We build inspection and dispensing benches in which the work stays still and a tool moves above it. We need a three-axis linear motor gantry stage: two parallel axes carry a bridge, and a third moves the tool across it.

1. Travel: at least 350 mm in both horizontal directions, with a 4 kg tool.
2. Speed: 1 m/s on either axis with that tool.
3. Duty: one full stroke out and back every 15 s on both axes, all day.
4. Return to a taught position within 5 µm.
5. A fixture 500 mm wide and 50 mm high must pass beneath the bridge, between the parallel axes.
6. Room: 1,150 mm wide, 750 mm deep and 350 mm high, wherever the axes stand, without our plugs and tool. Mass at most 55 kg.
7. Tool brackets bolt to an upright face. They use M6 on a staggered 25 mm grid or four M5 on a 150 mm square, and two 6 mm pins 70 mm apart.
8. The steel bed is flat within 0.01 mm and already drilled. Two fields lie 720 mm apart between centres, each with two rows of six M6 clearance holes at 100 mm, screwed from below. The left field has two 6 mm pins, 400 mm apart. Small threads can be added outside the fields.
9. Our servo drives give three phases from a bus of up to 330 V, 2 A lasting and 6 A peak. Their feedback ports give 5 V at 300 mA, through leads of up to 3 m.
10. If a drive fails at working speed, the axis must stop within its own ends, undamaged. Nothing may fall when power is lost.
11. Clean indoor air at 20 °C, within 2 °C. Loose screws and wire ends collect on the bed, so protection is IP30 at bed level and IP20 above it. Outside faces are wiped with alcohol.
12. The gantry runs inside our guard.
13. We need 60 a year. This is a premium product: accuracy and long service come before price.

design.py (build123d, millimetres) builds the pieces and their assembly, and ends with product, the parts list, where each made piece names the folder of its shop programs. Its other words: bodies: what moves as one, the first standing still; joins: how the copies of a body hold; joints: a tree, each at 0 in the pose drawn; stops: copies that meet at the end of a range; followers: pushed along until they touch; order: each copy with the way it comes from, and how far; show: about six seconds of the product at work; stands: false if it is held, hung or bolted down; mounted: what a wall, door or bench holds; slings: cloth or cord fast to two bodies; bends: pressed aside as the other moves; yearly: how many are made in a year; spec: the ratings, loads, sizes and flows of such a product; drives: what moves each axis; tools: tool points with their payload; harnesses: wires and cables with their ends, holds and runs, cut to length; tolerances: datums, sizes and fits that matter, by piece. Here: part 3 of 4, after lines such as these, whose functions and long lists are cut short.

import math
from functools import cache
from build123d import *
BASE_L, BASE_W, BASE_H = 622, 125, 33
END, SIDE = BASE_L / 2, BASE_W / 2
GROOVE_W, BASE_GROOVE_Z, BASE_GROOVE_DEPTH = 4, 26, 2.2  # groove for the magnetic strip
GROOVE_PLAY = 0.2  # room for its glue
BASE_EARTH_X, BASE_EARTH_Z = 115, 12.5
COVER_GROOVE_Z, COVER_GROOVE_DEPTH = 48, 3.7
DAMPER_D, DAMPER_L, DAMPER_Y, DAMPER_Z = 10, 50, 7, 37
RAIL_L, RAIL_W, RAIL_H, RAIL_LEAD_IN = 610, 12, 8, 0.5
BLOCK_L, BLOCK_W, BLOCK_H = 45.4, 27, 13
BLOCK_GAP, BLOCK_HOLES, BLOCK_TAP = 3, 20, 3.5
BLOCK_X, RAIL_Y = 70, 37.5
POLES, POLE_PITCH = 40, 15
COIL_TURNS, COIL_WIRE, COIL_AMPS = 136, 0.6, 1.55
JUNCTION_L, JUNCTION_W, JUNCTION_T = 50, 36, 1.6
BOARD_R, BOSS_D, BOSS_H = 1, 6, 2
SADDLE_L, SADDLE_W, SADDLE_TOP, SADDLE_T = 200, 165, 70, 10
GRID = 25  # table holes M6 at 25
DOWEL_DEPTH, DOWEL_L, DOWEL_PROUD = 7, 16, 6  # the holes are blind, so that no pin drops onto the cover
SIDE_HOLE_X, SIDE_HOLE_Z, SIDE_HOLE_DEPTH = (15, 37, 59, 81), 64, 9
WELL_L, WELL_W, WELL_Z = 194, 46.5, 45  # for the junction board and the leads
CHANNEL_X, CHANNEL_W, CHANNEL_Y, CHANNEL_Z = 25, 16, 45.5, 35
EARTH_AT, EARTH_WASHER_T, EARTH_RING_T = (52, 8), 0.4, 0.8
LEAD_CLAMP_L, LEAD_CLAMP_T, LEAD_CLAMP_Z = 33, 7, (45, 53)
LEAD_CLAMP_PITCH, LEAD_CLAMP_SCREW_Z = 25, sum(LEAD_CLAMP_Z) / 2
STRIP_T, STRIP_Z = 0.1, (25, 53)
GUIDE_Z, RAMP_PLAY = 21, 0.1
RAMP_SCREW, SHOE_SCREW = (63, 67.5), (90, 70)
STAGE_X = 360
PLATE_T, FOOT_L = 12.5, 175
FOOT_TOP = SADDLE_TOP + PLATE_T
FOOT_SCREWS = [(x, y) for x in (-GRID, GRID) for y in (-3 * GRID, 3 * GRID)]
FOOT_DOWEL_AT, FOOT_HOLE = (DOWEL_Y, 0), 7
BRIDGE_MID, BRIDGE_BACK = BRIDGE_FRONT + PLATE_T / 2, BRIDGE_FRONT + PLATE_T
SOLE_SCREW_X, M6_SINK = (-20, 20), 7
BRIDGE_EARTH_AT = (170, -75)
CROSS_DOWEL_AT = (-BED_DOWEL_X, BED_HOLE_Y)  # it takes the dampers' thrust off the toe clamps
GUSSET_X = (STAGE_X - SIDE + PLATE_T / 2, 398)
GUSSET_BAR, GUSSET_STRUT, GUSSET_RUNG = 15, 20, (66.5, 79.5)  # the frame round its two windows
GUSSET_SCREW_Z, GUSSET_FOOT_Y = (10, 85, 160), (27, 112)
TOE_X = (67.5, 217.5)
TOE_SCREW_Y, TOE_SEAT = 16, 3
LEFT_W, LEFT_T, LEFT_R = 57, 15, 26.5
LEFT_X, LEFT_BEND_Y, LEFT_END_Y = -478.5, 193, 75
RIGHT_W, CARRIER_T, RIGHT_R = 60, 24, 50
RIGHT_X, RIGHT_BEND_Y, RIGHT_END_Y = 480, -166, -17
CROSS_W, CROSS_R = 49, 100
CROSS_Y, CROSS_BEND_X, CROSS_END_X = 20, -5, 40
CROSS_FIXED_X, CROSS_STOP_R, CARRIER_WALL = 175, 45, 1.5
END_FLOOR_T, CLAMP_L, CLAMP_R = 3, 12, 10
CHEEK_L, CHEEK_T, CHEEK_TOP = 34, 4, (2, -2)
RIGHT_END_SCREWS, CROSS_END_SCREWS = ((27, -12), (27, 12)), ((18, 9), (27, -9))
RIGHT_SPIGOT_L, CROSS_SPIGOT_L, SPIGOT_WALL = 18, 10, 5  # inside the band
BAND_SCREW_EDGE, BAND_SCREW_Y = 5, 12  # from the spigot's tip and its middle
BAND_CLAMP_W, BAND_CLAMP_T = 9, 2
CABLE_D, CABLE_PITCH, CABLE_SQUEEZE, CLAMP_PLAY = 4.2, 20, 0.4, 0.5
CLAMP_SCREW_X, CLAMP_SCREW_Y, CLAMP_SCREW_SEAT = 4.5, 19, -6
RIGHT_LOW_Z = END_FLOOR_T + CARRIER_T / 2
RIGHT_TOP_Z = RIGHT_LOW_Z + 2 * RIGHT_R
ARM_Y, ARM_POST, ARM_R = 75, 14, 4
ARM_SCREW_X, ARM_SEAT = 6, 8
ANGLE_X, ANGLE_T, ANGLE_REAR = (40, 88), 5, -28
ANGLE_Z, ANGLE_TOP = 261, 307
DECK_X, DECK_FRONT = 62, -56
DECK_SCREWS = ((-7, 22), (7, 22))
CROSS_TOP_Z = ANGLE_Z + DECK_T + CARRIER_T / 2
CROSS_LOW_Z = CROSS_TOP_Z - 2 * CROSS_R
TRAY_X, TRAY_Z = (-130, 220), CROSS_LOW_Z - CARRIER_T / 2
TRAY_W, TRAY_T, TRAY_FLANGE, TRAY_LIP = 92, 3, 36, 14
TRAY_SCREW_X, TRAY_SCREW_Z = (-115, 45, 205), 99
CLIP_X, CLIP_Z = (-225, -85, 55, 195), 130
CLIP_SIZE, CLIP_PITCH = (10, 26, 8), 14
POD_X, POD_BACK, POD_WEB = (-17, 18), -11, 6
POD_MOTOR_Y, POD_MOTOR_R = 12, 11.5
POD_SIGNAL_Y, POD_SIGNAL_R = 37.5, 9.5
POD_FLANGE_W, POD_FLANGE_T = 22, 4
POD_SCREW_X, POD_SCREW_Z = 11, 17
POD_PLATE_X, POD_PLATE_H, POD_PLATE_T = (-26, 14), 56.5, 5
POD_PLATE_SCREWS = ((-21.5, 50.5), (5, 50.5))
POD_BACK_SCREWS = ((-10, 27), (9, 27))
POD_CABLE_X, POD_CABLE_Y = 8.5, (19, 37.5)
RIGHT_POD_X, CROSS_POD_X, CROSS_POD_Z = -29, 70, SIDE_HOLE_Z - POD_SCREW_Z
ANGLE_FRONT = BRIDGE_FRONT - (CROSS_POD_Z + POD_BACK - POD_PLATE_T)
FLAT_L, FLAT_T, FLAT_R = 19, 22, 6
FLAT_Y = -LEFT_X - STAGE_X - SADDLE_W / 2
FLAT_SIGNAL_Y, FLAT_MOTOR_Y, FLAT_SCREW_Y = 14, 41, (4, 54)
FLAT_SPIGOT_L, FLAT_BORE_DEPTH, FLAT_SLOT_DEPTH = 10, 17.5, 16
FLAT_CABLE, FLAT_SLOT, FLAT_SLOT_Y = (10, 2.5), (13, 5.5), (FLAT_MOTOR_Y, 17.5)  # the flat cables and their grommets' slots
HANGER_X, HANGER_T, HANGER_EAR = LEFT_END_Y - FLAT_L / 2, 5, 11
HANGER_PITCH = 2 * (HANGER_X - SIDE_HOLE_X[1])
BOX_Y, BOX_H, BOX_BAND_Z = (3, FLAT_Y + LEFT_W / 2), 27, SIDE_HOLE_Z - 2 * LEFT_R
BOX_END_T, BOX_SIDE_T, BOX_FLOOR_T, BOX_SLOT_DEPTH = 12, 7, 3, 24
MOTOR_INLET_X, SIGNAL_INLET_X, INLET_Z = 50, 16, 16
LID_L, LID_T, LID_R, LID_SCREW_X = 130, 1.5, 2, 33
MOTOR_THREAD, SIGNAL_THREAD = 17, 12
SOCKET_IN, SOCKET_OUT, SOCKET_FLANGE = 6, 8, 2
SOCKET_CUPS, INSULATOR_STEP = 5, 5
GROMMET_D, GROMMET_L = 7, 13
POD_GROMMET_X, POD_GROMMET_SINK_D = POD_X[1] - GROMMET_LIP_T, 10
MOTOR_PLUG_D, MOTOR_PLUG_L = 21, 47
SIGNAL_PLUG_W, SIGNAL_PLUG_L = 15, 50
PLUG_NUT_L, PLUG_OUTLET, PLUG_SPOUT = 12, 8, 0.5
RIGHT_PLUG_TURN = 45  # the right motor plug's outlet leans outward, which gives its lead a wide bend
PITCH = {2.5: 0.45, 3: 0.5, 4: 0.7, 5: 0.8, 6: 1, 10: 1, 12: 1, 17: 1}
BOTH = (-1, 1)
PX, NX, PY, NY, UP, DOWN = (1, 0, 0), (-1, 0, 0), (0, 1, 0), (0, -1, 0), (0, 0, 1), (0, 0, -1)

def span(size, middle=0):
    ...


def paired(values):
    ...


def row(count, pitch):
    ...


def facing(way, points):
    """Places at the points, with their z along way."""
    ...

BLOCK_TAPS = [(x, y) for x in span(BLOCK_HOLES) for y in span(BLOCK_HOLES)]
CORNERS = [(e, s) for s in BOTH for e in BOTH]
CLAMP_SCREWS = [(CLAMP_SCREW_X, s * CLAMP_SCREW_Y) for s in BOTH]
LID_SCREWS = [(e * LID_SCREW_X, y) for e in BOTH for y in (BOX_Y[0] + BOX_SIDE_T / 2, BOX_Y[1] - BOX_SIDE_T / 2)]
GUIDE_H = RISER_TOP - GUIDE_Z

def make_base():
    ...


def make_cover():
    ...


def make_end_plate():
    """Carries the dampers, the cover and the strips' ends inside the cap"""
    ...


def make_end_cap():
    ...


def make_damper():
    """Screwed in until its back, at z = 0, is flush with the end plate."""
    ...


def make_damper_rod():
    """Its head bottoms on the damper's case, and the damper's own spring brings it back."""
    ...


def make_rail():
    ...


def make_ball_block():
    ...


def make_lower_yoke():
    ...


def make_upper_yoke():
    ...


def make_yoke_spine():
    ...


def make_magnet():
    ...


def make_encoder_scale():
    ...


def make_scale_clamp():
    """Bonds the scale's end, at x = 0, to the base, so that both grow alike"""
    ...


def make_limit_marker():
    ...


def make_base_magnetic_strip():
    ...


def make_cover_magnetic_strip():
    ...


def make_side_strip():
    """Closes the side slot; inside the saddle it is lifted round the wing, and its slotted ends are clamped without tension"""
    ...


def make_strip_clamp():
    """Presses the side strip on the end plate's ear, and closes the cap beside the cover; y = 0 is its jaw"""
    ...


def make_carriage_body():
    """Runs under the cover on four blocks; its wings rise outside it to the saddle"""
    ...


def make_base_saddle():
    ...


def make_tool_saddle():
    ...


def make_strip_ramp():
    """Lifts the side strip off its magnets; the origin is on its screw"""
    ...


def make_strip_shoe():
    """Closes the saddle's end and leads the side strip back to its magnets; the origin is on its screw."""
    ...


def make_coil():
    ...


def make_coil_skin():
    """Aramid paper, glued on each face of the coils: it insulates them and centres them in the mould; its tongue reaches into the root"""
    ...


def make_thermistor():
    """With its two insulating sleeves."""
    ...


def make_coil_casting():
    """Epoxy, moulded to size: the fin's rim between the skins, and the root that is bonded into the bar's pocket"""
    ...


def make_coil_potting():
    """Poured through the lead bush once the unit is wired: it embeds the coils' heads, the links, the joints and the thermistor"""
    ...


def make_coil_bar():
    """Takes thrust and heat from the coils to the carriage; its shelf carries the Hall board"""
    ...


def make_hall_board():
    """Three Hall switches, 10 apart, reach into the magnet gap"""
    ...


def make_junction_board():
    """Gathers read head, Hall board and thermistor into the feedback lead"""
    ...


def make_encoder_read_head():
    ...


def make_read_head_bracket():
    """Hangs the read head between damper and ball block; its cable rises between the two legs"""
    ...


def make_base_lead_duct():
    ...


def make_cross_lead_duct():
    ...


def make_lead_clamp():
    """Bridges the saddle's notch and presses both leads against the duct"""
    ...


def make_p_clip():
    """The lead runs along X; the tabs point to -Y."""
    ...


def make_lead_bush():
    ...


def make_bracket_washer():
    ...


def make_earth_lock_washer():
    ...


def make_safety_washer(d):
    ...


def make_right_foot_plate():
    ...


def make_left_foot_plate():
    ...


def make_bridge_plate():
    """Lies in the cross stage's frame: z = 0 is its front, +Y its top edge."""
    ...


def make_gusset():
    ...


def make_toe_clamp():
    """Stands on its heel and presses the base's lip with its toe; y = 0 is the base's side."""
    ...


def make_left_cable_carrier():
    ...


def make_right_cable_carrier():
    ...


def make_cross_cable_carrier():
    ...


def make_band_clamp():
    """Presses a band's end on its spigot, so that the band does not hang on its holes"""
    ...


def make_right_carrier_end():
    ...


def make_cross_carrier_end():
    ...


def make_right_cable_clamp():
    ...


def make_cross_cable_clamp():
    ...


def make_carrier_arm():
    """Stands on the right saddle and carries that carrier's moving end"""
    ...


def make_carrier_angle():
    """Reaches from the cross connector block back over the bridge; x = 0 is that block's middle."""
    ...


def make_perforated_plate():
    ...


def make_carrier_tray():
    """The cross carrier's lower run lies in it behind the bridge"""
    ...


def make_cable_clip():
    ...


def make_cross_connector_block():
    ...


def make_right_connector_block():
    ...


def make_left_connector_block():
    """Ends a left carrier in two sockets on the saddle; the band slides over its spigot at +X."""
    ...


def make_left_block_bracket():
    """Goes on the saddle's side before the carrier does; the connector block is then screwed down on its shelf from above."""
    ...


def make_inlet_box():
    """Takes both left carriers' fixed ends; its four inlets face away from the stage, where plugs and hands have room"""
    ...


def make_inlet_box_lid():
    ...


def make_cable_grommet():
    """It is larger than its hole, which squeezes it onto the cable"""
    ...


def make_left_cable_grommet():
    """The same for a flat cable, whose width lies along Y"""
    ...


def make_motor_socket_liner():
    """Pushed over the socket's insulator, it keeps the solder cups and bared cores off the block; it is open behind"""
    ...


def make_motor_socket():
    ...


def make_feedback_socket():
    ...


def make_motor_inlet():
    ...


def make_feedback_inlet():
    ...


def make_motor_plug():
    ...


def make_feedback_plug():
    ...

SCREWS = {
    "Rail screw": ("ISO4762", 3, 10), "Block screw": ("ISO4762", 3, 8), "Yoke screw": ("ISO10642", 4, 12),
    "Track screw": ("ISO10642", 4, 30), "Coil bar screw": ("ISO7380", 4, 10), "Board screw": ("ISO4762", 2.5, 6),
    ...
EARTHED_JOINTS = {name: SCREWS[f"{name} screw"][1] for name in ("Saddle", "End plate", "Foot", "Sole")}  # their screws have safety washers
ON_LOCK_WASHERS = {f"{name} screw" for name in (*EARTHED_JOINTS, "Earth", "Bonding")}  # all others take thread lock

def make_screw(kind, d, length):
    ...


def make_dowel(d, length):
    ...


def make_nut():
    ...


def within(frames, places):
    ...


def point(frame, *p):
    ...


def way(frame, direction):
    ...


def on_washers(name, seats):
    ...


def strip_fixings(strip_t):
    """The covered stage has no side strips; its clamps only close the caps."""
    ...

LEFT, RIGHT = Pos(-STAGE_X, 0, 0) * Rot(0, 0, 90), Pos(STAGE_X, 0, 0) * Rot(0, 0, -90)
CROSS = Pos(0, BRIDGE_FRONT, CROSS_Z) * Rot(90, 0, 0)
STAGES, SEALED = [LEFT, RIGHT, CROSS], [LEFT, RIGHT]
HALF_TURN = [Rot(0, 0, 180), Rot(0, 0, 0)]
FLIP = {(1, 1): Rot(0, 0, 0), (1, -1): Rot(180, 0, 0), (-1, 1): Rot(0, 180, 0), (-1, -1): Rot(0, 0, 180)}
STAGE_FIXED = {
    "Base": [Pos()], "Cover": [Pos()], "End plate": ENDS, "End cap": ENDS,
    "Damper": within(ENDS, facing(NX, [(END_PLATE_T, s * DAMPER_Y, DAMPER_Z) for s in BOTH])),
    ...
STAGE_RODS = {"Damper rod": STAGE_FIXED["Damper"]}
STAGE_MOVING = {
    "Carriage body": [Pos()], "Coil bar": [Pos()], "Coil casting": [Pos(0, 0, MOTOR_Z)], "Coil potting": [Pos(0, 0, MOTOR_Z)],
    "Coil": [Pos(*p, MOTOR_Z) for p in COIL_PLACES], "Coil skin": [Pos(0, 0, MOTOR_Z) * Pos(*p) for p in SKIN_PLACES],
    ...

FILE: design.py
SEAL_FIXED = {
    "Side strip": within(HALF_TURN, [Pos(0, SIDE, STRIP_Z[0])]),
    "Base magnetic strip": within(HALF_TURN, [Pos(0, SIDE - (BASE_GROOVE_DEPTH + GROOVE_PLAY) / 2, BASE_GROOVE_Z + GROOVE_W / 2)]),
    "Cover magnetic strip": within(HALF_TURN, [Pos(0, SIDE - (COVER_GROOVE_DEPTH + GROOVE_PLAY) / 2, COVER_GROOVE_Z + GROOVE_W / 2)])}
SEAL_MOVING = {
    "Base saddle": [Pos()], "Base lead duct": [Pos(CHANNEL_X, 0, 0)], "Lead clamp": [Pos(CHANNEL_X, 0, 0)],
    "Lead clamp screw": facing(PY, [(x, SADDLE_W / 2 + LEAD_CLAMP_T, LEAD_CLAMP_SCREW_Z) for x in span(LEAD_CLAMP_PITCH, CHANNEL_X)]),
    "Strip ramp": [Pos(e * RAMP_SCREW[0], s * RAMP_SCREW[1], GUIDE_Z + GUIDE_H / 2) * FLIP[e, s] for e, s in CORNERS],
    "Ramp screw": facing(DOWN, [(e * RAMP_SCREW[0], s * RAMP_SCREW[1], GUIDE_Z) for e, s in CORNERS])}
PER_STAGE = STAGE_FIXED | STAGE_RODS | STAGE_MOVING | SEAL_FIXED | SEAL_MOVING

FEET = [Pos(e * STAGE_X, 0, SADDLE_TOP) for e in BOTH]
GUSSETS = [Pos(x, BRIDGE_BACK, FOOT_TOP) for x in paired(GUSSET_X)]
TOES = within([CROSS], within(HALF_TURN, [Pos(x, SIDE, 0) for x in paired(TOE_X)]))
# Ends of the left carriers: front and rear on the inlet box, then front and rear on the saddle
LEFT_SIDE = LEFT * Pos(0, SADDLE_W / 2, 0)
FLATS = [LEFT_SIDE * Pos(e * LEFT_END_Y, 0, z) * FLIP[e, 1] for z in (BOX_BAND_Z, SIDE_HOLE_Z) for e in BOTH]
HANGERS = [LEFT_SIDE * Pos(e * HANGER_X, 0, SIDE_HOLE_Z) for e in BOTH]
PODS = [RIGHT * Pos(RIGHT_POD_X, SADDLE_W / 2, SIDE_HOLE_Z) * FLIP[-1, 1], CROSS * Pos(CROSS_POD_X, SADDLE_W / 2, CROSS_POD_Z)]
# Carrier ends: right fixed, right moving, cross fixed, cross moving
CARRIER_ENDS = [*[Pos(RIGHT_X, RIGHT_END_Y, z) * Rot(0, 0, 90) for z in (RIGHT_LOW_Z, RIGHT_TOP_Z)],
                Pos(CROSS_FIXED_X, CROSS_Y, CROSS_LOW_Z), Pos(CROSS_END_X, CROSS_Y, CROSS_TOP_Z)]
BAND_CLAMPS = [*[at * Pos(BAND_SCREW_EDGE - spigot, 0, -CARRIER_T / 2) * FLIP[1, -1]
                 for ends, spigot in ((CARRIER_ENDS[:2], RIGHT_SPIGOT_L), (CARRIER_ENDS[2:], CROSS_SPIGOT_L)) for at in ends],
               *[LEFT_SIDE * Pos(e * (LEFT_END_Y + FLAT_SPIGOT_L - BAND_SCREW_EDGE), FLAT_MOTOR_Y, z + side * LEFT_T / 2) * FLIP[1, side]
                 for z, side in ((BOX_BAND_Z, 1), (SIDE_HOLE_Z, -1)) for e in BOTH]]
DECK, ARM = Pos(DECK_X, DECK_FRONT, ANGLE_Z), Pos(STAGE_X + ARM_Y, 0, SADDLE_TOP)
CLIPS = [Pos(x, BRIDGE_BACK, CLIP_Z) * Rot(-90, 0, 0) for x in CLIP_X]
# Earth terminals: on the left, right and cross base, and on the bridge plate
BONDS = [*within(STAGES, [Pos(BASE_EARTH_X, -SIDE, BASE_EARTH_Z) * Rot(90, 0, 0)]), CROSS * Pos(*BRIDGE_EARTH_AT)]


def sockets(inlet_x, flat_y, pod_y, right_turn=0):
    """The two inlets, then the sockets of the left front, left rear, right and cross block."""
    mouth = Rot(0, -90, 0)
    return [*within([LEFT_SIDE], facing(PY, [(e * inlet_x, BOX_Y[1], INLET_Z) for e in BOTH])), *within(FLATS[2:], [Pos(-FLAT_L, flat_y, 0) * mouth]),
            *[pod * Pos(POD_X[0], pod_y, 0) * mouth * Rot(0, 0, turn) for pod, turn in zip(PODS, (right_turn, 180))]]


MOTOR_SOCKETS = sockets(MOTOR_INLET_X, FLAT_MOTOR_Y, POD_MOTOR_Y, RIGHT_PLUG_TURN)
SIGNAL_SOCKETS = sockets(SIGNAL_INLET_X, FLAT_SIGNAL_Y, POD_SIGNAL_Y)
PLACES = {
    **{name: within(STAGES, at) for name, at in (STAGE_FIXED | STAGE_RODS | STAGE_MOVING).items()},
    **{name: within(SEALED, at) for name, at in (SEAL_FIXED | SEAL_MOVING).items()},
    **{name: within(SEALED, at) + within([CROSS], STAGE_FIXED[name]) for name, at in strip_fixings(STRIP_T).items()},
    "Gusset": GUSSETS, "Toe clamp": TOES, "Cable clip": CLIPS, "Left connector block": FLATS[2:], "Left block bracket": HANGERS,
    **on_washers("Foot", within(FEET, [Pos(*p, PLATE_T) for p in FOOT_SCREWS])),
    "Foot dowel": [FEET[0] * Pos(*FOOT_DOWEL_AT, -DOWEL_PROUD)], "Cross dowel": [CROSS * Pos(*CROSS_DOWEL_AT, DOWEL_PROUD - DOWEL_L)],
    **on_washers("Sole", within(FEET, facing(DOWN, [(x, BRIDGE_MID, M6_SINK) for x in SOLE_SCREW_X]))),
    "Bridge screw": within(GUSSETS, facing(NY, [(0, M6_SINK - PLATE_T, z) for z in GUSSET_SCREW_Z])),
    "Gusset screw": within(GUSSETS, [Pos(0, y, GUSSET_BAR) for y in GUSSET_FOOT_Y]),
    "Toe clamp screw": within(TOES, [Pos(e * GRID, TOE_SCREW_Y, TOE_SEAT) for e in BOTH]),
    "Left cable carrier": [LEFT_SIDE * Pos(e * LEFT_BEND_Y, FLAT_Y, SIDE_HOLE_Z - LEFT_R) * FLIP[-e, 1] for e in BOTH],
    "Left bracket screw": within(HANGERS, facing(PY, [(x, HANGER_T, 0) for x in span(HANGER_PITCH)])),
    "Left block screw": within(HANGERS, [Pos(0, y, FLAT_T / 2) for y in FLAT_SCREW_Y]),
    "Lid screw": [LEFT_SIDE * Pos(*p, BOX_H + LID_T) for p in LID_SCREWS],
    "Flange screw": within(PODS, facing(PY, [(e * POD_SCREW_X, POD_FLANGE_T, POD_SCREW_Z) for e in BOTH])),
    "Left cable grommet": within(FLATS, [Pos(FLAT_SPIGOT_L, y, 0) * Rot(0, 90, 0) for y in FLAT_SLOT_Y]),
    "Cable grommet": [*within(PODS[:1], facing(PX, [(POD_GROMMET_X, y, 0) for y in (POD_MOTOR_Y, POD_SIGNAL_Y)])),
                      *within(PODS[1:], facing(DOWN, [(POD_CABLE_X, y, POD_BACK - POD_PLATE_T - ANGLE_T) for y in POD_CABLE_Y]))],
    "Motor socket liner": within(MOTOR_SOCKETS[2:], [Pos(0, 0, -SOCKET_IN)]),
    "Bonding lock washer": BONDS, "Bonding screw": [at * Pos(0, 0, EARTH_WASHER_T + EARTH_RING_T * (k >= len(SEALED))) for k, at in enumerate(BONDS)],
    "Motor inlet": MOTOR_SOCKETS[:2], "Feedback inlet": SIGNAL_SOCKETS[:2],
    "Motor socket": MOTOR_SOCKETS[2:], "Feedback socket": SIGNAL_SOCKETS[2:], "Motor plug": MOTOR_SOCKETS[2:], "Feedback plug": SIGNAL_SOCKETS[2:],
    "Right carrier end": CARRIER_ENDS[:2], "Right cable clamp": CARRIER_ENDS[:2],
    "Cross carrier end": CARRIER_ENDS[2:], "Cross cable clamp": CARRIER_ENDS[2:],
    "Band clamp": BAND_CLAMPS, "Band screw": within(BAND_CLAMPS, [Pos(0, s * BAND_SCREW_Y, BAND_CLAMP_T) for s in BOTH]),
    "Cable clamp screw": within(CARRIER_ENDS, facing(DOWN, [(*p, CLAMP_SCREW_SEAT) for p in CLAMP_SCREWS])),
    "Carrier end screw": [*within(CARRIER_ENDS[1:2], [Pos(*p, -CARRIER_T / 2) for p in RIGHT_END_SCREWS]),
                          *within(CARRIER_ENDS[2:], [Pos(*p, END_FLOOR_T - CARRIER_T / 2) for p in CROSS_END_SCREWS])],
    "Carrier end nut": within(CARRIER_ENDS[2:3], facing(DOWN, [(*p, -CARRIER_T / 2 - TRAY_T) for p in CROSS_END_SCREWS])),
    "Arm screw": [ARM * Pos(0, s * ARM_SCREW_X, ARM_SEAT) for s in BOTH],
    "Angle screw": within(PODS[1:], [*[Pos(*p, POD_BACK) for p in POD_PLATE_SCREWS],
                                     *facing(DOWN, [(*p, POD_BACK - POD_PLATE_T - ANGLE_T) for p in POD_BACK_SCREWS])]),
    "Perforated plate screw": within([DECK], facing(DOWN, [(*p, 0) for p in DECK_SCREWS])),
    "Tray screw": facing(PY, [(x, BRIDGE_BACK + TRAY_T, TRAY_SCREW_Z) for x in TRAY_SCREW_X]),
    "Clip screw": within(CLIPS, [Pos(0, 0, CLIP_SIZE[2])])}


def placed(name, piece):
    return [at * piece for at in PLACES[name]]


def screws(name):
    return placed(name, make_screw(*SCREWS[name]))


def washers(joint):
    return placed(f"{joint} washer", make_safety_washer(EARTHED_JOINTS[joint]))


if __name__ == "__main__":
    assembly = Compound(children=[
        *placed("Base", make_base()),  # Base
        *placed("Cover", make_cover()),  # Cover
        *placed("End plate", make_end_plate()),  # End plate
        *placed("End cap", make_end_cap()),  # End cap
        *placed("Lower yoke", make_lower_yoke()),  # Lower yoke
        *placed("Upper yoke", make_upper_yoke()),  # Upper yoke
        *placed("Yoke spine", make_yoke_spine()),  # Yoke spine
        *placed("Strip clamp", make_strip_clamp()),  # Strip clamp
        *placed("Carriage body", make_carriage_body()),  # Carriage body
        *placed("Base saddle", make_base_saddle()),  # Base saddle
        CROSS * make_tool_saddle(),  # Tool saddle-1
        *placed("Strip ramp", make_strip_ramp()),  # Strip ramp
        *placed("Strip shoe", make_strip_shoe()),  # Strip shoe
        *placed("Coil", make_coil()),  # Coil
        *placed("Coil skin", make_coil_skin()),  # Coil skin
        *placed("Coil casting", make_coil_casting()),  # Coil casting
        *placed("Coil potting", make_coil_potting()),  # Coil potting
        *placed("Coil bar", make_coil_bar()),  # Coil bar
        *placed("Hall board", make_hall_board()),  # Hall board
        *placed("Junction board", make_junction_board()),  # Junction board
        *placed("Read head bracket", make_read_head_bracket()),  # Read head bracket
        *placed("Base lead duct", make_base_lead_duct()),  # Base lead duct
        CROSS * Pos(CHANNEL_X, 0, 0) * make_cross_lead_duct(),  # Cross lead duct-1
        *placed("Lead clamp", make_lead_clamp()),  # Lead clamp
        FEET[0] * make_left_foot_plate(),  # Left foot plate-1
        FEET[1] * make_right_foot_plate(),  # Right foot plate-1
        CROSS * make_bridge_plate(),  # Bridge plate-1
        *placed("Gusset", make_gusset()),  # Gusset
        *placed("Toe clamp", make_toe_clamp()),  # Toe clamp
        *placed("Right carrier end", make_right_carrier_end()),  # Right carrier end
        *placed("Cross carrier end", make_cross_carrier_end()),  # Cross carrier end
        *placed("Right cable clamp", make_right_cable_clamp()),  # Right cable clamp
        *placed("Cross cable clamp", make_cross_cable_clamp()),  # Cross cable clamp
        ARM * make_carrier_arm(),  # Carrier arm-1
        Pos(CROSS_POD_X, ANGLE_FRONT, ANGLE_Z) * make_carrier_angle(),  # Carrier angle-1
        DECK * make_perforated_plate(),  # Perforated plate-1
        Pos(0, BRIDGE_BACK, TRAY_Z) * make_carrier_tray(),  # Carrier tray-1
        *placed("Cable clip", make_cable_clip()),  # Cable clip
        *placed("Left connector block", make_left_connector_block()),  # Left connector block
        *placed("Left block bracket", make_left_block_bracket()),  # Left block bracket
        LEFT_SIDE * make_inlet_box(),  # Inlet box-1
        LEFT_SIDE * Pos(0, 0, BOX_H) * make_inlet_box_lid(),  # Inlet box lid-1
        *placed("Band clamp", make_band_clamp()),  # Band clamp
        PODS[0] * make_right_connector_block(),  # Right connector block-1
        PODS[1] * make_cross_connector_block(),  # Cross connector block-1
        *placed("Motor socket liner", make_motor_socket_liner()),  # Motor socket liner
        *placed("Rail", make_rail()),  # Rail
        *placed("Ball block", make_ball_block()),  # Ball block
        *placed("Magnet", make_magnet()),  # Magnet
        *placed("Damper", make_damper()),  # Damper
        *placed("Damper rod", make_damper_rod()),  # Damper rod
        *placed("Encoder scale", make_encoder_scale()),  # Encoder scale
        *placed("Encoder read head", make_encoder_read_head()),  # Encoder read head
        *placed("Scale clamp", make_scale_clamp()),  # Scale clamp
        *placed("Limit marker", make_limit_marker()),  # Limit marker
        *placed("Thermistor", make_thermistor()),  # Thermistor
        *placed("Lead bush", make_lead_bush()),  # Lead bush
        *placed("Earth lock washer", make_earth_lock_washer()),  # Earth lock washer
        *placed("Bonding lock washer", make_earth_lock_washer()),  # Bonding lock washer
        *placed("Bracket washer", make_bracket_washer()),  # Bracket washer
        *washers("Saddle"),  # Saddle washer
        *washers("End plate"),  # End plate washer
        *washers("Foot"),  # Foot washer
        *washers("Sole"),  # Sole washer
        *placed("P-clip", make_p_clip()),  # P-clip
        *placed("Cable grommet", make_cable_grommet()),  # Cable grommet
        *placed("Left cable grommet", make_left_cable_grommet()),  # Left cable grommet
        *placed("Side strip", make_side_strip()),  # Side strip
        *placed("Base magnetic strip", make_base_magnetic_strip()),  # Base magnetic strip
        *placed("Cover magnetic strip", make_cover_magnetic_strip()),  # Cover magnetic strip
        *placed("Left cable carrier", make_left_cable_carrier()),  # Left cable carrier
        Pos(RIGHT_X, RIGHT_BEND_Y, RIGHT_LOW_Z + RIGHT_R) * Rot(0, 0, 90) * make_right_cable_carrier(),  # Right cable carrier-1
        Pos(CROSS_BEND_X, CROSS_Y, CROSS_LOW_Z + CROSS_R) * make_cross_cable_carrier(),  # Cross cable carrier-1
        *placed("Motor inlet", make_motor_inlet()),  # Motor inlet
        *placed("Feedback inlet", make_feedback_inlet()),  # Feedback inlet
        *placed("Motor socket", make_motor_socket()),  # Motor socket
        *placed("Feedback socket", make_feedback_socket()),  # Feedback socket
        *placed("Motor plug", make_motor_plug()),  # Motor plug
        *placed("Feedback plug", make_feedback_plug()),  # Feedback plug
        *placed("Saddle dowel", make_dowel(4, 12)),  # Saddle dowel
        *placed("Foot dowel", make_dowel(6, DOWEL_L)),  # Foot dowel
        *placed("Cross dowel", make_dowel(6, DOWEL_L)),  # Cross dowel
        *placed("Carrier end nut", make_nut()),  # Carrier end nut
        *screws("Rail screw"),  # Rail screw
        *screws("Block screw"),  # Block screw
        *screws("Yoke screw"),  # Yoke screw
        *screws("Track screw"),  # Track screw
        *screws("Coil bar screw"),  # Coil bar screw
        *screws("Board screw"),  # Board screw
        *screws("Read head screw"),  # Read head screw
        *screws("Bracket screw"),  # Bracket screw
        *screws("Duct screw"),  # Duct screw
        *screws("P-clip screw"),  # P-clip screw
        *screws("Lead clamp screw"),  # Lead clamp screw
        *screws("Bonding screw"),  # Bonding screw
        *screws("Earth screw"),  # Earth screw
        *screws("End plate screw"),  # End plate screw
        *screws("Cover screw"),  # Cover screw
        *screws("Cap screw"),  # Cap screw
        *screws("Saddle screw"),  # Saddle screw
        *screws("Shoe screw"),  # Shoe screw
        *screws("Ramp screw"),  # Ramp screw
        *screws("Strip screw"),  # Strip screw
        *screws("Foot screw"),  # Foot screw
        *screws("Bridge screw"),  # Bridge screw
        *screws("Sole screw"),  # Sole screw
        *screws("Gusset screw"),  # Gusset screw
        *screws("Toe clamp screw"),  # Toe clamp screw
        *screws("Left block screw"),  # Left block screw
        *screws("Left bracket screw"),  # Left bracket screw
        *screws("Lid screw"),  # Lid screw
        *screws("Flange screw"),  # Flange screw
        *screws("Band screw"),  # Band screw
        *screws("Cable clamp screw"),  # Cable clamp screw
        *screws("Carrier end screw"),  # Carrier end screw
        *screws("Arm screw"),  # Arm screw
        *screws("Angle screw"),  # Angle screw
        *screws("Perforated plate screw"),  # Perforated plate screw
        *screws("Tray screw"),  # Tray screw
        *screws("Clip screw"),  # Clip screw
    ])

# ---- Order of assembly
def every(*names):
    return [f"{name}-{k + 1}" for name in names for k in range(len(PLACES[name]))]


def in_stage(stage, *names):
    return [f"{name}-{stage * len(PER_STAGE[name]) + k + 1}" for name in names for k in range(len(PER_STAGE[name]))]


def on_side(stage, side, *names):
    """The first or the second half of a stage's copies: those at one side or end."""
    return [copy for name in names for k, copy in enumerate(in_stage(stage, name)) if 2 * k // len(PER_STAGE[name]) == side]


def put(copies, direction=None, travel=40):
    step = {"put": [copies] if isinstance(copies, str) else copies}
    return step | {"from": direction, "travel": travel} if direction else step


def group(name, *steps):
    return {"group": name, "steps": list(steps)}


def saddle_steps(stage, title, top, ramps, ramp_screws):
    up, down = (way(STAGES[stage], d) for d in (UP, DOWN))
    return [group(title, put(top), put(in_stage(stage, "Strip shoe") + ramps, down), put(in_stage(stage, "Shoe screw") + ramp_screws, down, 50)),
            put(f"@{title}", up, 60), put(in_stage(stage, "Saddle washer"), up), put(in_stage(stage, "Saddle screw"), up)]


def stage_steps(stage, title):
    up, down = (way(STAGES[stage], d) for d in (UP, DOWN))
    sides, ends = [way(STAGES[stage], d) for d in (NY, PY)], [way(STAGES[stage], d) for d in (NX, PX)]
    off_the_wall = [way(STAGES[stage], d) for d in ((0, -10, 0), (0, 0, 40))]

    def own(*names):
        return in_stage(stage, *names)

    def from_both(name, directions):
        return [put(on_side(stage, k, name), d) for k, d in enumerate(directions)]

    def clamping():
        return [*from_both("Strip clamp", sides), *from_both("Strip screw", sides)]

    def sealing():
        """The side strips slide up into the duct's slit; they are clamped once the saddle has come down and set their bows."""
        return [*from_both("Base magnetic strip", sides), *from_both("Cover magnetic strip", sides), put(own("Side strip"), down, 60),
                *saddle_steps(stage, f"{title} saddle", own("Base saddle"), own("Strip ramp"), own("Ramp screw")), *clamping(),
                put(own("Lead clamp"), sides[1]), put(own("Lead clamp screw"), sides[1])]

    def end_stop(k):
        dampers = zip(on_side(stage, k, "Damper"), on_side(stage, k, "Damper rod"))
        return [group(f"{title} end stop {k + 1}", put(own("End plate")[k]), *[put(list(unit), ends[1 - k]) for unit in dampers]),
                put(f"@{title} end stop {k + 1}", ends[k], 70)]

    return group(
        f"{title} stage",
        put(own("Base")), *[put(own(name)) | {"path": off_the_wall} for name in ("Encoder scale", "Scale clamp", "Limit marker")],
        # The reference rail is tightened against its shoulder; the other is clocked parallel to it, within 0.01, screw by screw
        *[put(on_side(stage, k, name), up) for k in (1, 0) for name in ("Rail", "Rail screw")],
        *[put(own("Ball block")[k::2], d, END) for k, d in enumerate(ends)],  # one by one, each straight off its transport rail
        group(f"{title} carriage",
              put(own("Carriage body")), put(own("Saddle dowel"), up),
              group(f"{title} coil unit",
                    put(own("Coil")[0]), *[put(coil, ends[1]) for coil in own("Coil")[1:]], *from_both("Coil skin", (down, up)),
                    put(own("Coil casting"), up), put(own("Thermistor"), sides[1]), put(own("Coil bar"), sides[1]),
                    put(own("Lead bush"), up), put(own("Coil potting")) | {"in_place": "poured"},
                    put(own("Hall board"), up), put(own("Board screw")[:2], up)),
              put(f"@{title} coil unit", down), put(own("Coil bar screw"), up),
              group(f"{title} read head", put(own("Read head bracket")), put(own("Encoder read head"), down), put(own("Read head screw"), down)),
              put(f"@{title} read head", down), put(own("Bracket washer"), up), put(own("Bracket screw"), up),
              put([*own("Junction board", "Earth lock washer", "P-clip"), DUCTS[stage]], up),
              put(own("Board screw")[2:] + own("P-clip screw", "Duct screw", "Earth screw"), up)),
        # The carriage comes down between the reference blocks, which then run in under it and are tightened against their shoulder;
        # the other two find their place while it is run from end to end, and are tightened last
        put(f"@{title} carriage", up, 60) | {"aside": {block: way(STAGES[stage], (e * BLOCK_X, 0, 0)) for e, block in zip(BOTH, on_side(stage, 1, "Ball block"))}},
        *[put(on_side(stage, k, "Block screw"), up) for k in (1, 0)],
        group(f"{title} magnet track",
              put(own("Lower yoke")), put(own("Magnet")[:POLES], up), put(own("Yoke spine"), up), put(on_side(stage, 0, "Yoke screw"), down),
              group(f"{title} upper magnet row", put(own("Upper yoke")), put(own("Magnet")[POLES:], down)),
              put(f"@{title} upper magnet row", up), put(on_side(stage, 1, "Yoke screw"), up)),  # lowered in a jig: the rows attract with 1.1 kN
        put(f"@{title} magnet track", ends[1], BASE_L), put(own("Track screw"), up),  # the trough's floor and wall guide it over the fin
        *end_stop(0), *end_stop(1),
        *from_both("End plate washer", ends), *from_both("End plate screw", ends), put(own("Cover"), up), put(own("Cover screw"), up),
        *(sealing() if stage < len(SEALED) else clamping()),
        *from_both("End cap", ends), *from_both("Cap screw", ends),
        put(f"Bonding lock washer-{stage + 1}", sides[0]), put(f"Bonding screw-{stage + 1}", sides[0]))


def band_clamping(first, direction):
    return [put(every("Band clamp")[first:first + 2], direction, 15), put(every("Band screw")[2 * first:2 * first + 4], direction, 15)]


def carrier_steps(title, first, outward):
    """A carrier gets its two ends on the bench."""
    return group(f"{title.lower()} carrier", put(f"{title} cable carrier-1"), put(every(f"{title} carrier end"), outward), *band_clamping(first, DOWN))


def cable_clamping(title, first):
    """The clamps are shut once the cables are threaded, soldered and drawn back to their length."""
    return [put(every(f"{title} cable clamp"), UP, 15), put(every("Cable clamp screw")[2 * first:2 * first + 4], DOWN, 30)]


def grommets(block):
    """The motor cable's and the feedback cable's at one of the six pairs of inlets and sockets."""
    return every("Left cable grommet", "Cable grommet")[2 * block:2 * block + 2]


def socket_in(line, block):
    return f"{line} inlet-{block + 1}" if block < 2 else f"{line} socket-{block - 1}"


def socket_steps(block, outward):
    """The cables are drawn out through the block and soldered; each shell then screws in round its insert, so that no core twists"""
    name = f"motor socket with liner {block - 1}"
    return [group(name, put(f"Motor socket liner-{block - 1}"), put(socket_in("Motor", block), outward)), put(f"@{name}", outward),
            put(socket_in("Feedback", block), outward)]


def left_carrier_steps(k, title, to_the_plugs, to_the_bend):
    """The cables are soldered at the block, led through the band, and soldered to the inlets in the open box."""
    return [put(grommets(k), to_the_bend),
            group(title, put(f"Left connector block-{k + 1}"), *socket_steps(k + 2, to_the_plugs), put(grommets(k + 2), to_the_bend),
                  put(f"Left cable carrier-{k + 1}", to_the_bend)),
            put(f"@{title}", to_the_bend)]


DUCTS = [*every("Base lead duct"), "Cross lead duct-1"]
CONNECTOR_BLOCKS = ["Inlet box-1", "Inlet box-1", *every("Left connector block"), "Right connector block-1", "Cross connector block-1"]
ORDER = [
    stage_steps(0, "left"), put("@left stage"), stage_steps(1, "right"), put("@right stage", UP, 100),
    group("bridge", put("Bridge plate-1"), put(every("Cross dowel"), NY), put(every("Gusset"), PY), put(every("Bridge screw"), NY),
          put(["Left foot plate-1", "Right foot plate-1"], DOWN), put(every("Sole washer", "Foot dowel"), DOWN), put(every("Sole screw"), DOWN),
          put(every("Gusset screw")[1::2], UP), put(every("Gusset screw")[::2]) | {"path": [[0, 0, 27], [20, 0, 0]]}),
    # Only the left base is pinned to the bed. The bridge is squared about its dowel and the left foot tightened; the right base is
    # clocked parallel from the running bridge and clamped; the right foot is tightened last, at working temperature
    put("@bridge", UP), put(every("Foot washer"), UP), put(every("Foot screw")[:4], UP), put(every("Foot screw")[4:], UP),
    stage_steps(2, "cross"), put("@cross stage", NY, 100),
    put(every("Toe clamp")[:4], DOWN), put(every("Toe clamp")[4:], UP), put(every("Toe clamp screw"), NY),
    put("Bonding lock washer-4", NY), put("Bonding screw-4", NY),
    *saddle_steps(2, "tool saddle", "Tool saddle-1", [], []),
    put(every("Left block bracket"), NX), put(every("Left bracket screw"), NX),
    group("left carriers", put("Inlet box-1"), put(every("Motor inlet", "Feedback inlet"), NX),
          *left_carrier_steps(0, "left front carrier", PY, NY), *left_carrier_steps(1, "left rear carrier", NY, PY),
          *band_clamping(4, UP), *band_clamping(6, DOWN), put("Inlet box lid-1", NX, 70), put(every("Lid screw"), UP, 20)),
    put("@left carriers", NX, 80), put(every("Left block screw"), UP),
    put("Right connector block-1", PX), put(every("Flange screw")[:2], PX), put("Carrier arm-1", UP), put(every("Arm screw"), UP),
    carrier_steps("Right", 0, PY), put("@right carrier", PX, 100), put(every("Carrier end screw")[:2], UP),
    *socket_steps(4, NY), put(grommets(4), PY), *cable_clamping("Right", 0),  # before the fixed end is screwed to the bed
    put("Carrier tray-1", PY), put(every("Tray screw"), PY),
    group("cross connector", put("Cross connector block-1"), put("Carrier angle-1", PY), put(every("Angle screw")[:2], NY), put(every("Angle screw")[2:], PY),
          *socket_steps(5, NX), put(grommets(5), PY), put("Perforated plate-1", UP), put(every("Perforated plate screw"), DOWN)),
    put("@cross connector", UP), put(every("Flange screw")[2:], UP),
    carrier_steps("Cross", 2, PX), put("@cross carrier") | {"path": [[0, 0, 20], [0, 100, 0]]},
    put(every("Carrier end screw")[2:], UP), put(every("Carrier end nut"), DOWN), *cable_clamping("Cross", 2),
    *[put([f"Motor plug-{k + 1}", f"Feedback plug-{k + 1}"]) | {"path": [way(at, (0, 0, SOCKET_OUT)), away]}
      for k, (at, away) in enumerate(zip(MOTOR_SOCKETS[2:], ([0, 0, 40], [0, 0, 40], [0, -80, 0], [0, -40, 0])))],
    put(every("Cable clip"), PY), put(every("Clip screw"), PY)]

# ---- Pieces
GREY, DARK_GREY, BLACK = "#8f8f96 anodised", "#6c6c73 anodised", "#3c3c42 anodised"
STRIP_GREY, PLUG_BLACK = "#8f8f96 paint", "#3c3c42 paint"
AL, EXTRUDED, SHEET, STEEL, POM = "aluminium 6061-T6", "aluminium 6063-T6", "aluminium 5052-H32", "mild steel S235", "acetal (POM)"
MADE = {
    "Base": (AL, GREY), "Cover": (EXTRUDED, GREY), "End plate": (AL, GREY), "End cap": (AL, GREY),
    "Lower yoke": (STEEL, "nickel"), "Upper yoke": (STEEL, "nickel"), "Yoke spine": (STEEL, "nickel"),
    "Strip clamp": (AL, GREY), "Carriage body": (AL, GREY), "Base saddle": (AL, GREY), "Tool saddle": (AL, GREY),
    "Strip ramp": (POM, "#8f8f96 plastic"), "Strip shoe": (POM, "#8f8f96 plastic"),
    "Coil": ("copper winding", "copper"), "Coil casting": ("cast epoxy", "black plastic"), "Coil bar": (AL, "aluminium"),
    "Hall board": ("FR4", "green plastic"), "Junction board": ("FR4", "green plastic"), "Read head bracket": (AL, BLACK),
    "Base lead duct": (POM, "black plastic"), "Cross lead duct": (POM, "black plastic"), "Lead clamp": (POM, "black plastic"),
    "Left foot plate": (AL, GREY), "Right foot plate": (AL, GREY), "Bridge plate": (AL, GREY), "Gusset": (AL, DARK_GREY),
    "Toe clamp": (AL, GREY), "Right carrier end": (AL, GREY), "Cross carrier end": (AL, GREY), "Right cable clamp": (AL, GREY),
    "Cross cable clamp": (AL, GREY), "Carrier arm": (AL, GREY), "Carrier angle": (AL, GREY), "Perforated plate": (AL, GREY),
    "Carrier tray": (SHEET, GREY), "Cable clip": (POM, "black plastic"),
    "Left connector block": (AL, BLACK), "Right connector block": (AL, BLACK), "Cross connector block": (AL, BLACK),
    "Motor socket liner": ("PTFE", "white plastic"), "Left block bracket": (AL, BLACK), "Inlet box": (AL, BLACK), "Inlet box lid": (SHEET, BLACK),
    "Band clamp": (SHEET, GREY), "Coil potting": ("cast epoxy", "black plastic"), "Coil skin": ("aramid paper", "white plastic")}


def thread(male, d, start, end):
    return {"male": male, "d": d, "pitch": PITCH[d], "from": start, "to": end}


def bought(name, material, finish, grams, **more):
    return {"bought": name, "material": material, "finish": finish, "grams": grams, **more}


def socket_threads(d):
    return [thread(True, d, (0, 0, 0), (0, 0, -SOCKET_IN)), thread(True, d, (0, 0, SOCKET_FLANGE), (0, 0, SOCKET_OUT))]


def plug_threads(d):
    return [thread(False, d, (0, 0, SOCKET_FLANGE), (0, 0, SOCKET_OUT + 1))]


GUIDE = f"profile rail guide MGN12H, {RAIL_L} long, two preloaded self-lubricating ball blocks"
DAMPER = "hydraulic shock absorber M10 x 1 with stop head, stroke 8, 13 J an emergency stop, to 3 m/s, spring return, with thread lock"
LOCK_WASHER = bought("serrated lock washer DIN 6798 A 3.2", "stainless spring steel 301", "stainless steel", 0.05)
BOUGHT = {
    "Rail": bought(GUIDE, "stainless steel 440C", "steel", 396),
    "Ball block": bought(GUIDE, "stainless steel 440C", "steel", 54, threads=[thread(False, 3, (*p, BLOCK_H), (*p, BLOCK_H - BLOCK_TAP)) for p in BLOCK_TAPS]),
    "Magnet": bought("block magnet NdFeB N48H 35 x 13 x 4, nickel plated", "magnet NdFeB", "nickel", 13.7),
    "Damper": bought(DAMPER, "stainless steel 304", "stainless steel", 19, threads=[thread(True, DAMPER_D, (0, 0, 0), (0, 0, DAMPER_L))]),
    "Damper rod": bought(DAMPER, "stainless steel 440C", "steel", 2.5),
    "Encoder scale": bought("self-adhesive steel tape scale 8 x 0.2, 20 um pitch, with index", "stainless steel 420", "gold", 5.5),
    "Encoder read head": bought("optical linear encoder read head 5 V 0.2 A, 1 um, with optical index and two optical limit sensors, on a screened cable", "zinc", "black plastic", 10),
    "Scale clamp": bought("end clamp for 8 mm tape scale, bonded", "stainless steel 304", "stainless steel", 0.5),
    "P-clip": bought("nylon P-clip 3.5, for M3", "PA6", "white plastic", 0.2),
    "Limit marker": bought("self-adhesive optical limit marker 12 x 2 x 0.1 for tape scale", "PET", "black plastic", 0.003),
    "Thermistor": bought("NTC winding thermistor 10k, 3 x 7, bead and leads in two polyester sleeves: reinforced insulation, tested at 4 kV", "PET", "white plastic", 0.1),
    "Lead bush": bought("nylon insulating bush 6 x 7 x 20", "PA6", "white plastic", 0.2),
    "Earth lock washer": LOCK_WASHER, "Bonding lock washer": LOCK_WASHER, "Bracket washer": {"bought": "ISO7089 M3"},
    **{f"{joint} washer": bought(f"ribbed safety lock washer, type S, M{d}", "stainless spring steel 301", "blackened steel" if d == 6 else "stainless steel",
                                 {4: 0.09, 5: 0.2, 6: 0.26}[d])
       for joint, d in EARTHED_JOINTS.items()},
    "Cable grommet": bought(f"rubber strain relief grommet for a {CABLE_D} cable in a {GROMMET_D} hole", "rubber NBR", "black rubber", 0.4),
    "Left cable grommet": bought("rubber strain relief grommet for a {} x {} flat cable in a {} x {} slot".format(*FLAT_CABLE, *FLAT_SLOT), "rubber NBR", "black rubber", 0.7),
    "Side strip": bought("sealing band 28 x 0.1, magnetic stainless spring strip, grey PTFE-coated", "stainless spring steel 301", STRIP_GREY, 14, flexible=True),
    "Base magnetic strip": bought("magnetic rubber strip 3.8 x 2", "rubber NBR", "black rubber", 17),
    "Cover magnetic strip": bought("magnetic rubber strip 3.8 x 3.5", "rubber NBR", "black rubber", 30),
    "Left cable carrier": bought("closed pleated cable carrier band 57 x 15, self-supporting, least bend radius 25", "rubber PU", "#8f8f96 plastic", 80),
    "Right cable carrier": bought("closed pleated cable carrier band 60 x 24, self-supporting, least bend radius 40", "rubber PU", "#8f8f96 plastic", 133),
    "Cross cable carrier": bought(f"closed pleated cable carrier band 49 x 24, self-supporting, with bend stops that close at radius {CROSS_STOP_R}", "rubber PU", "#8f8f96 plastic", 120),
    "Motor inlet": bought("M17 power inlet, 4 pins, 630 V 14 A", "brass C360", PLUG_BLACK, 16, threads=socket_threads(MOTOR_THREAD)[:1]),
    "Feedback inlet": bought("M12 signal inlet, 17 pins, 30 V 1.5 A", "brass C360", PLUG_BLACK, 8, threads=socket_threads(SIGNAL_THREAD)[:1]),
    "Motor socket": bought("M17 power socket, 4 poles, 630 V 14 A, shell turns on its insert", "brass C360", PLUG_BLACK, 18, threads=socket_threads(MOTOR_THREAD)),
    "Feedback socket": bought("M12 signal socket, 17 poles, 30 V 1.5 A, shell turns on its insert", "brass C360", PLUG_BLACK, 9, threads=socket_threads(SIGNAL_THREAD)),
    "Motor plug": bought("M17 angled power plug, 4 poles, 630 V 14 A", "zinc", PLUG_BLACK, 45, threads=plug_threads(MOTOR_THREAD)),
    "Feedback plug": bought("M12 angled signal plug, 17 poles, screened", "zinc", PLUG_BLACK, 28, threads=plug_threads(SIGNAL_THREAD)),
    "Saddle dowel": {"bought": "ISO2338 4x12"}, "Carrier end nut": {"bought": "ISO4032 M4"},
    **{name: {"bought": f"ISO2338 6x{DOWEL_L}"} for name in ("Foot dowel", "Cross dowel")},
    **{name: {"bought": f"{kind} M{d}x{length}" + " with thread lock" * (name not in ON_LOCK_WASHERS),
              "finish": "blackened steel" if d == 6 or name == "Perforated plate screw" else "stainless steel"}
       for name, (kind, d, length) in SCREWS.items()}}


def stage_joins(stage):
    def each(name, onto, how, part=slice(None)):
        return [[copy, *in_stage(stage, onto), how] for copy in in_stage(stage, name)[part]]

    coils = in_stage(stage, "Coil")
    seal = each("Base magnetic strip", "Base", "glue") + each("Cover magnetic strip", "Cover", "glue")
    return [*each("Magnet", "Lower yoke", "glue", slice(POLES)), *each("Magnet", "Upper yoke", "glue", slice(POLES, None)),
            *each("Encoder scale", "Base", "glue"), *each("Scale clamp", "Base", "glue"), *each("Limit marker", "Encoder scale", "glue"),
            *each("Saddle dowel", "Carriage body", "press"),
            *[[*pair, "glue"] for pair in zip(coils, coils[1:])],
            *[[skin, coil, "glue"] for skin in in_stage(stage, "Coil skin") for coil in coils],
            *[[casting, insert, how] for name in ("Coil", "Coil skin") for insert, casting, how in each(name, "Coil casting", "overmould")],
            *each("Thermistor", "Coil casting", "glue"), *each("Coil casting", "Coil bar", "glue"), *each("Lead bush", "Coil bar", "glue"),
            *each("Coil potting", "Coil casting", "glue"), *each("Coil potting", "Coil bar", "glue"),
            *seal * (stage < len(SEALED))]


# ---- Wiring
# Supplies: each motor from its own servo drive, three-phase from a bus of up to 330 V, 1.55 A lasting and 5.5 A peak;
# each stage's read head, limits, Hall switches and thermistor from that drive's feedback port, 5 V 0.25 A, over up to 3 m of lead (0.5 mm2 to the inlets).
# Left stage: inlets 1, left front carrier, plugs 1. Right stage: flying leads, right carrier, plugs 3.
# Cross stage: inlets 2, left rear carrier, plugs 2, the bridge's back, cross carrier, plugs 4.
# Earth: each carriage body and the motor connectors' shells by the motor cable; saddles, feet and bridge plate from there through the safety washers;
# the cross base by a lead from the bridge plate; the other two bases by the terminals on their inner sides, which the user wires to the cabinet;
# end plates through their safety washers, covers and caps through their screws. Threads and countersinks are masked for anodising.
# Screens: the motor cables' drains end on the earth contacts, all others on the connectors' shells, the read head's on its case.
# Drives, fuses, stop button and guard interlock are the user's. Each drive must limit the peak current to 1 s and trip on the thermistor
# and on overspeed (loaded: 1.8 m/s for the bridge, 2.5 for the tool); the bridge's two drives must trip together.
# The saddles close to 2 mm on the caps: the machine may run only inside the user's guard.
PHASES = [("U", "brown", COIL_AMPS), ("V", "black", COIL_AMPS), ("W", "grey", COIL_AMPS)]
SUPPLY = [("+5V", "red", 0.25), ("GND", "black", 0.25)]
ENCODER = [(net, colour, 0.02) for net, colour in (("A+", "green"), ("A-", "yellow"), ("B+", "blue"), ("B-", "violet"),
                                                  ("Z+", "grey"), ("Z-", "pink"), ("LIM1", "orange"), ("LIM2", "brown"))]
HALLS = [(f"HALL{k}", "white", 0.005) for k in (1, 2, 3)]
THERMISTOR = [(f"TEMP{k}", "blue", 0.001) for k in (1, 2)]
CORES = {"Motor": [*PHASES, ("PE", "green-yellow", 0)], "Feedback": SUPPLY + ENCODER + HALLS + THERMISTOR}
HEAD_PINS, HALL_PINS = (SUPPLY + ENCODER)[::-1], (SUPPLY + HALLS)[::-1]
# The cores are thin-walled: four of 1.05, or thirteen of 0.6 and two of 0.85; screen and jacket add 1.2 to 1.6 across
CABLE_KINDS = {"Motor": "grey 4x0.25 screened PTFE robot cable 600 V", "Feedback": "grey 13x0.08 + 2x0.25 screened thin-wall PTFE robot cable, twisted pairs"}
CORE_SIZES = {"Motor": "0.25 mm2 600 V", "Feedback": "0.08 mm2"}
HEAVY_CORES = {net: "0.25 mm2" for net, *_ in SUPPLY}  # in the carriers' cables: the read head needs 4.75 V
SCREEN = "silver braid"  # tinned copper
LINE_SOCKETS = {"Motor": MOTOR_SOCKETS, "Feedback": SIGNAL_SOCKETS}
LINE_SIDE = {"Motor": 1, "Feedback": -1}
CONNECTORS = {"Motor": "M17 4", "Feedback": "M12 17"}
BOARD_PLUG_L, BOARD_PLUG_Z = 12, WELL_Z + BOSS_H + JUNCTION_T + 2.2
TAIL_X, TAIL_Y, LANE_Y, LANES = 5.2, 21.8, 24.2, row(5, 1.4)  # the coils' ends and links in the casting's groove
LEAD_Z, FORK_Y, PHASE_TURN_Y, SENSOR_TURN, HEAD_TURN = WELL_Z + 2, 38, 31, (-5, 27), (67, 49.5)  # the leads in the well
WINDOW_Y, RIGHT_TURN_Y, POD_JACKET_Z = (-10, 8), 77, -7.5  # the cables in the gussets, past the right comb and in the cross block

# Free lengths
LINK_LENGTH, STAR_LENGTH, EARTH_LEAD_LENGTH = 50.5, 10, 38
PHASE_LENGTHS, BUSH_LENGTH, EARTH_LENGTH = {"U": 13, "V": 13, "W": 32.5}, 38, 40
FEEDBACK_LENGTH, ENCODER_LENGTHS, HALL_LENGTH, SENSOR_LENGTH = 45, (65, 23), 70.5, 52
DUCT_LENGTHS = {"Motor": (72, 72, 26), "Feedback": (94, 94, 46)}  # of the left, right and cross stage
PLUG_LENGTHS = {"Motor": (80, 60, 58), "Feedback": (60, 64, 86)}
RIGHT_TURN_LENGTH, RIGHT_TAIL_LENGTH, CROSS_TAIL_LENGTH = 150, 16, 7
CROSS_LENGTHS = {"Motor": (300, 146, 146), "Feedback": (269, 114, 122)}  # to the first clip, into the carrier, and out of it
CORE_LENGTHS = {"Motor": (22, 8, 21), "Feedback": (70, 9.2, 19)}  # out of their jacket: in the inlet box, a left block and the cross block


def end(frame, at, out, across=None, **words):
    return {**words, "at": point(frame, *at), "out": way(frame, out), **({"row": way(frame, across)} if across else {})}


def hold(frame, at, along, **words):
    return {**words, "at": point(frame, *at), "along": way(frame, along)}


def socket_words(line, block):
    """A line's socket in one of the six connector blocks: the cable is threaded through, then soldered to its cups."""
    return {"on": CONNECTOR_BLOCKS[block], "drawn": socket_in(line, block), "by": CONNECTORS[line], "fitted_in_place": True}


def cups(line, block):
    return end(LINE_SOCKETS[line][block], (0, 0, -SOCKET_IN - SOCKET_CUPS), DOWN, **socket_words(line, block))


def grommet_of(line, block):
    return grommets(block)[list(CORES).index(line)]


def plug_end(line, k):
    across, length = (MOTOR_PLUG_D, MOTOR_PLUG_L) if line == "Motor" else (SIGNAL_PLUG_W, SIGNAL_PLUG_L)
    return end(PLACES[f"{line} plug"][k - 1], (across / 2 + PLUG_SPOUT, 0, length - PLUG_OUTLET), PX,
               on=f"{line} socket-{k}", drawn=f"{line} plug-{k}", by=CONNECTORS[line], fitted_in_place=True, after=f"{line} plug-{k}")


def jacket_end(block, frame, at, along):
    return hold(frame, at, along, by="strip", on=CONNECTOR_BLOCKS[block])


def cable(kind, d, first, last, nets, heavy=()):
    cores = [[net, str(pin), str(pin), f"{colour} {heavy[net]}" if net in heavy else colour, amps] for pin, (net, colour, amps) in enumerate(nets, 1)]
    return {"kind": kind, "d": d, "from": first, "to": last, "cores": cores}


def left_cable(k, name, line):
    (width, thick), y, grip = FLAT_CABLE, FLAT_SLOT_Y[list(CORES).index(line)], FLAT_SPIGOT_L / 2
    (in_box, in_block, _), loop = CORE_LENGTHS[line], 2 * (LEFT_BEND_Y - LEFT_END_Y - grip) + math.pi * LEFT_R
    return {"name": f"{name} {line.lower()} cable", "after": f"@{name.lower()} carrier",
            "ends": {"in": cups(line, k), "box": jacket_end(k, FLATS[k], (-BOX_END_T, y, 0), PX),
                     "block": jacket_end(k + 2, FLATS[k + 2], (0, y, 0), NX), "out": cups(line, k + 2)},
            "holds": {key: hold(FLATS[n], (grip, y, 0), PX, by=grommet_of(line, n)) for key, n in (("fixed", k), ("moving", k + 2))},
            "runs": [["in", in_box, "box", BOX_END_T + grip, "fixed"], {"via": ["fixed", round(loop), "moving"], "chain": True},
                     ["moving", grip, "block", in_block, "out"]],
            "cables": [cable(f"{CABLE_KINDS[line]}, flat, {width} wide and {thick} thick", thick, "box", "block", CORES[line], HEAVY_CORES)],
            "wires": [wire for ends in (("in", "box"), ("block", "out")) for wire in wires(CORES[line], *ends, CORE_SIZES[line], HEAVY_CORES)]}


def clamp_holds(title, first, y):
    clamps = every(f"{title} cable clamp")
    return {key: hold(CARRIER_ENDS[first + n], (CLAMP_L / 2, y, 0), NX, by=clamps[n], after=clamps[n]) for n, key in enumerate(("fixed", "moving"))}


def right_cable(line):
    y, loop = LINE_SIDE[line] * CABLE_PITCH / 2, 2 * (RIGHT_END_Y - RIGHT_BEND_Y) + CLAMP_L + math.pi * RIGHT_R
    grommet = grommet_of(line, 4)
    block = hold(LINE_SOCKETS[line][4], (0, 0, -SOCKET_IN - SOCKET_CUPS - RIGHT_TAIL_LENGTH), UP, by=grommet, after=grommet)
    turn = [block["at"][0], RIGHT_TURN_Y, (RIGHT_TOP_Z + SIDE_HOLE_Z) / 2]  # bent once, on five diameters: it never flexes here
    return {"name": f"Right {line.lower()} cable", "after": "Carrier end screw-1",
            "ends": {"in": end(CARRIER_ENDS[0], (CHEEK_L, y, 0), NX, by="open"), "out": cups(line, 4) | {"after": socket_in("Feedback", 4)}},
            "holds": clamp_holds("Right", 0, y) | {"block": block},
            "runs": [["in", CHEEK_L - CLAMP_L / 2, "fixed"], {"via": ["fixed", round(loop), "moving"], "chain": True},
                     ["moving", RIGHT_TURN_LENGTH, turn, "block", RIGHT_TAIL_LENGTH, "out"]],
            "cables": [cable(CABLE_KINDS[line], CABLE_D, "in", "out", CORES[line], HEAVY_CORES)]}
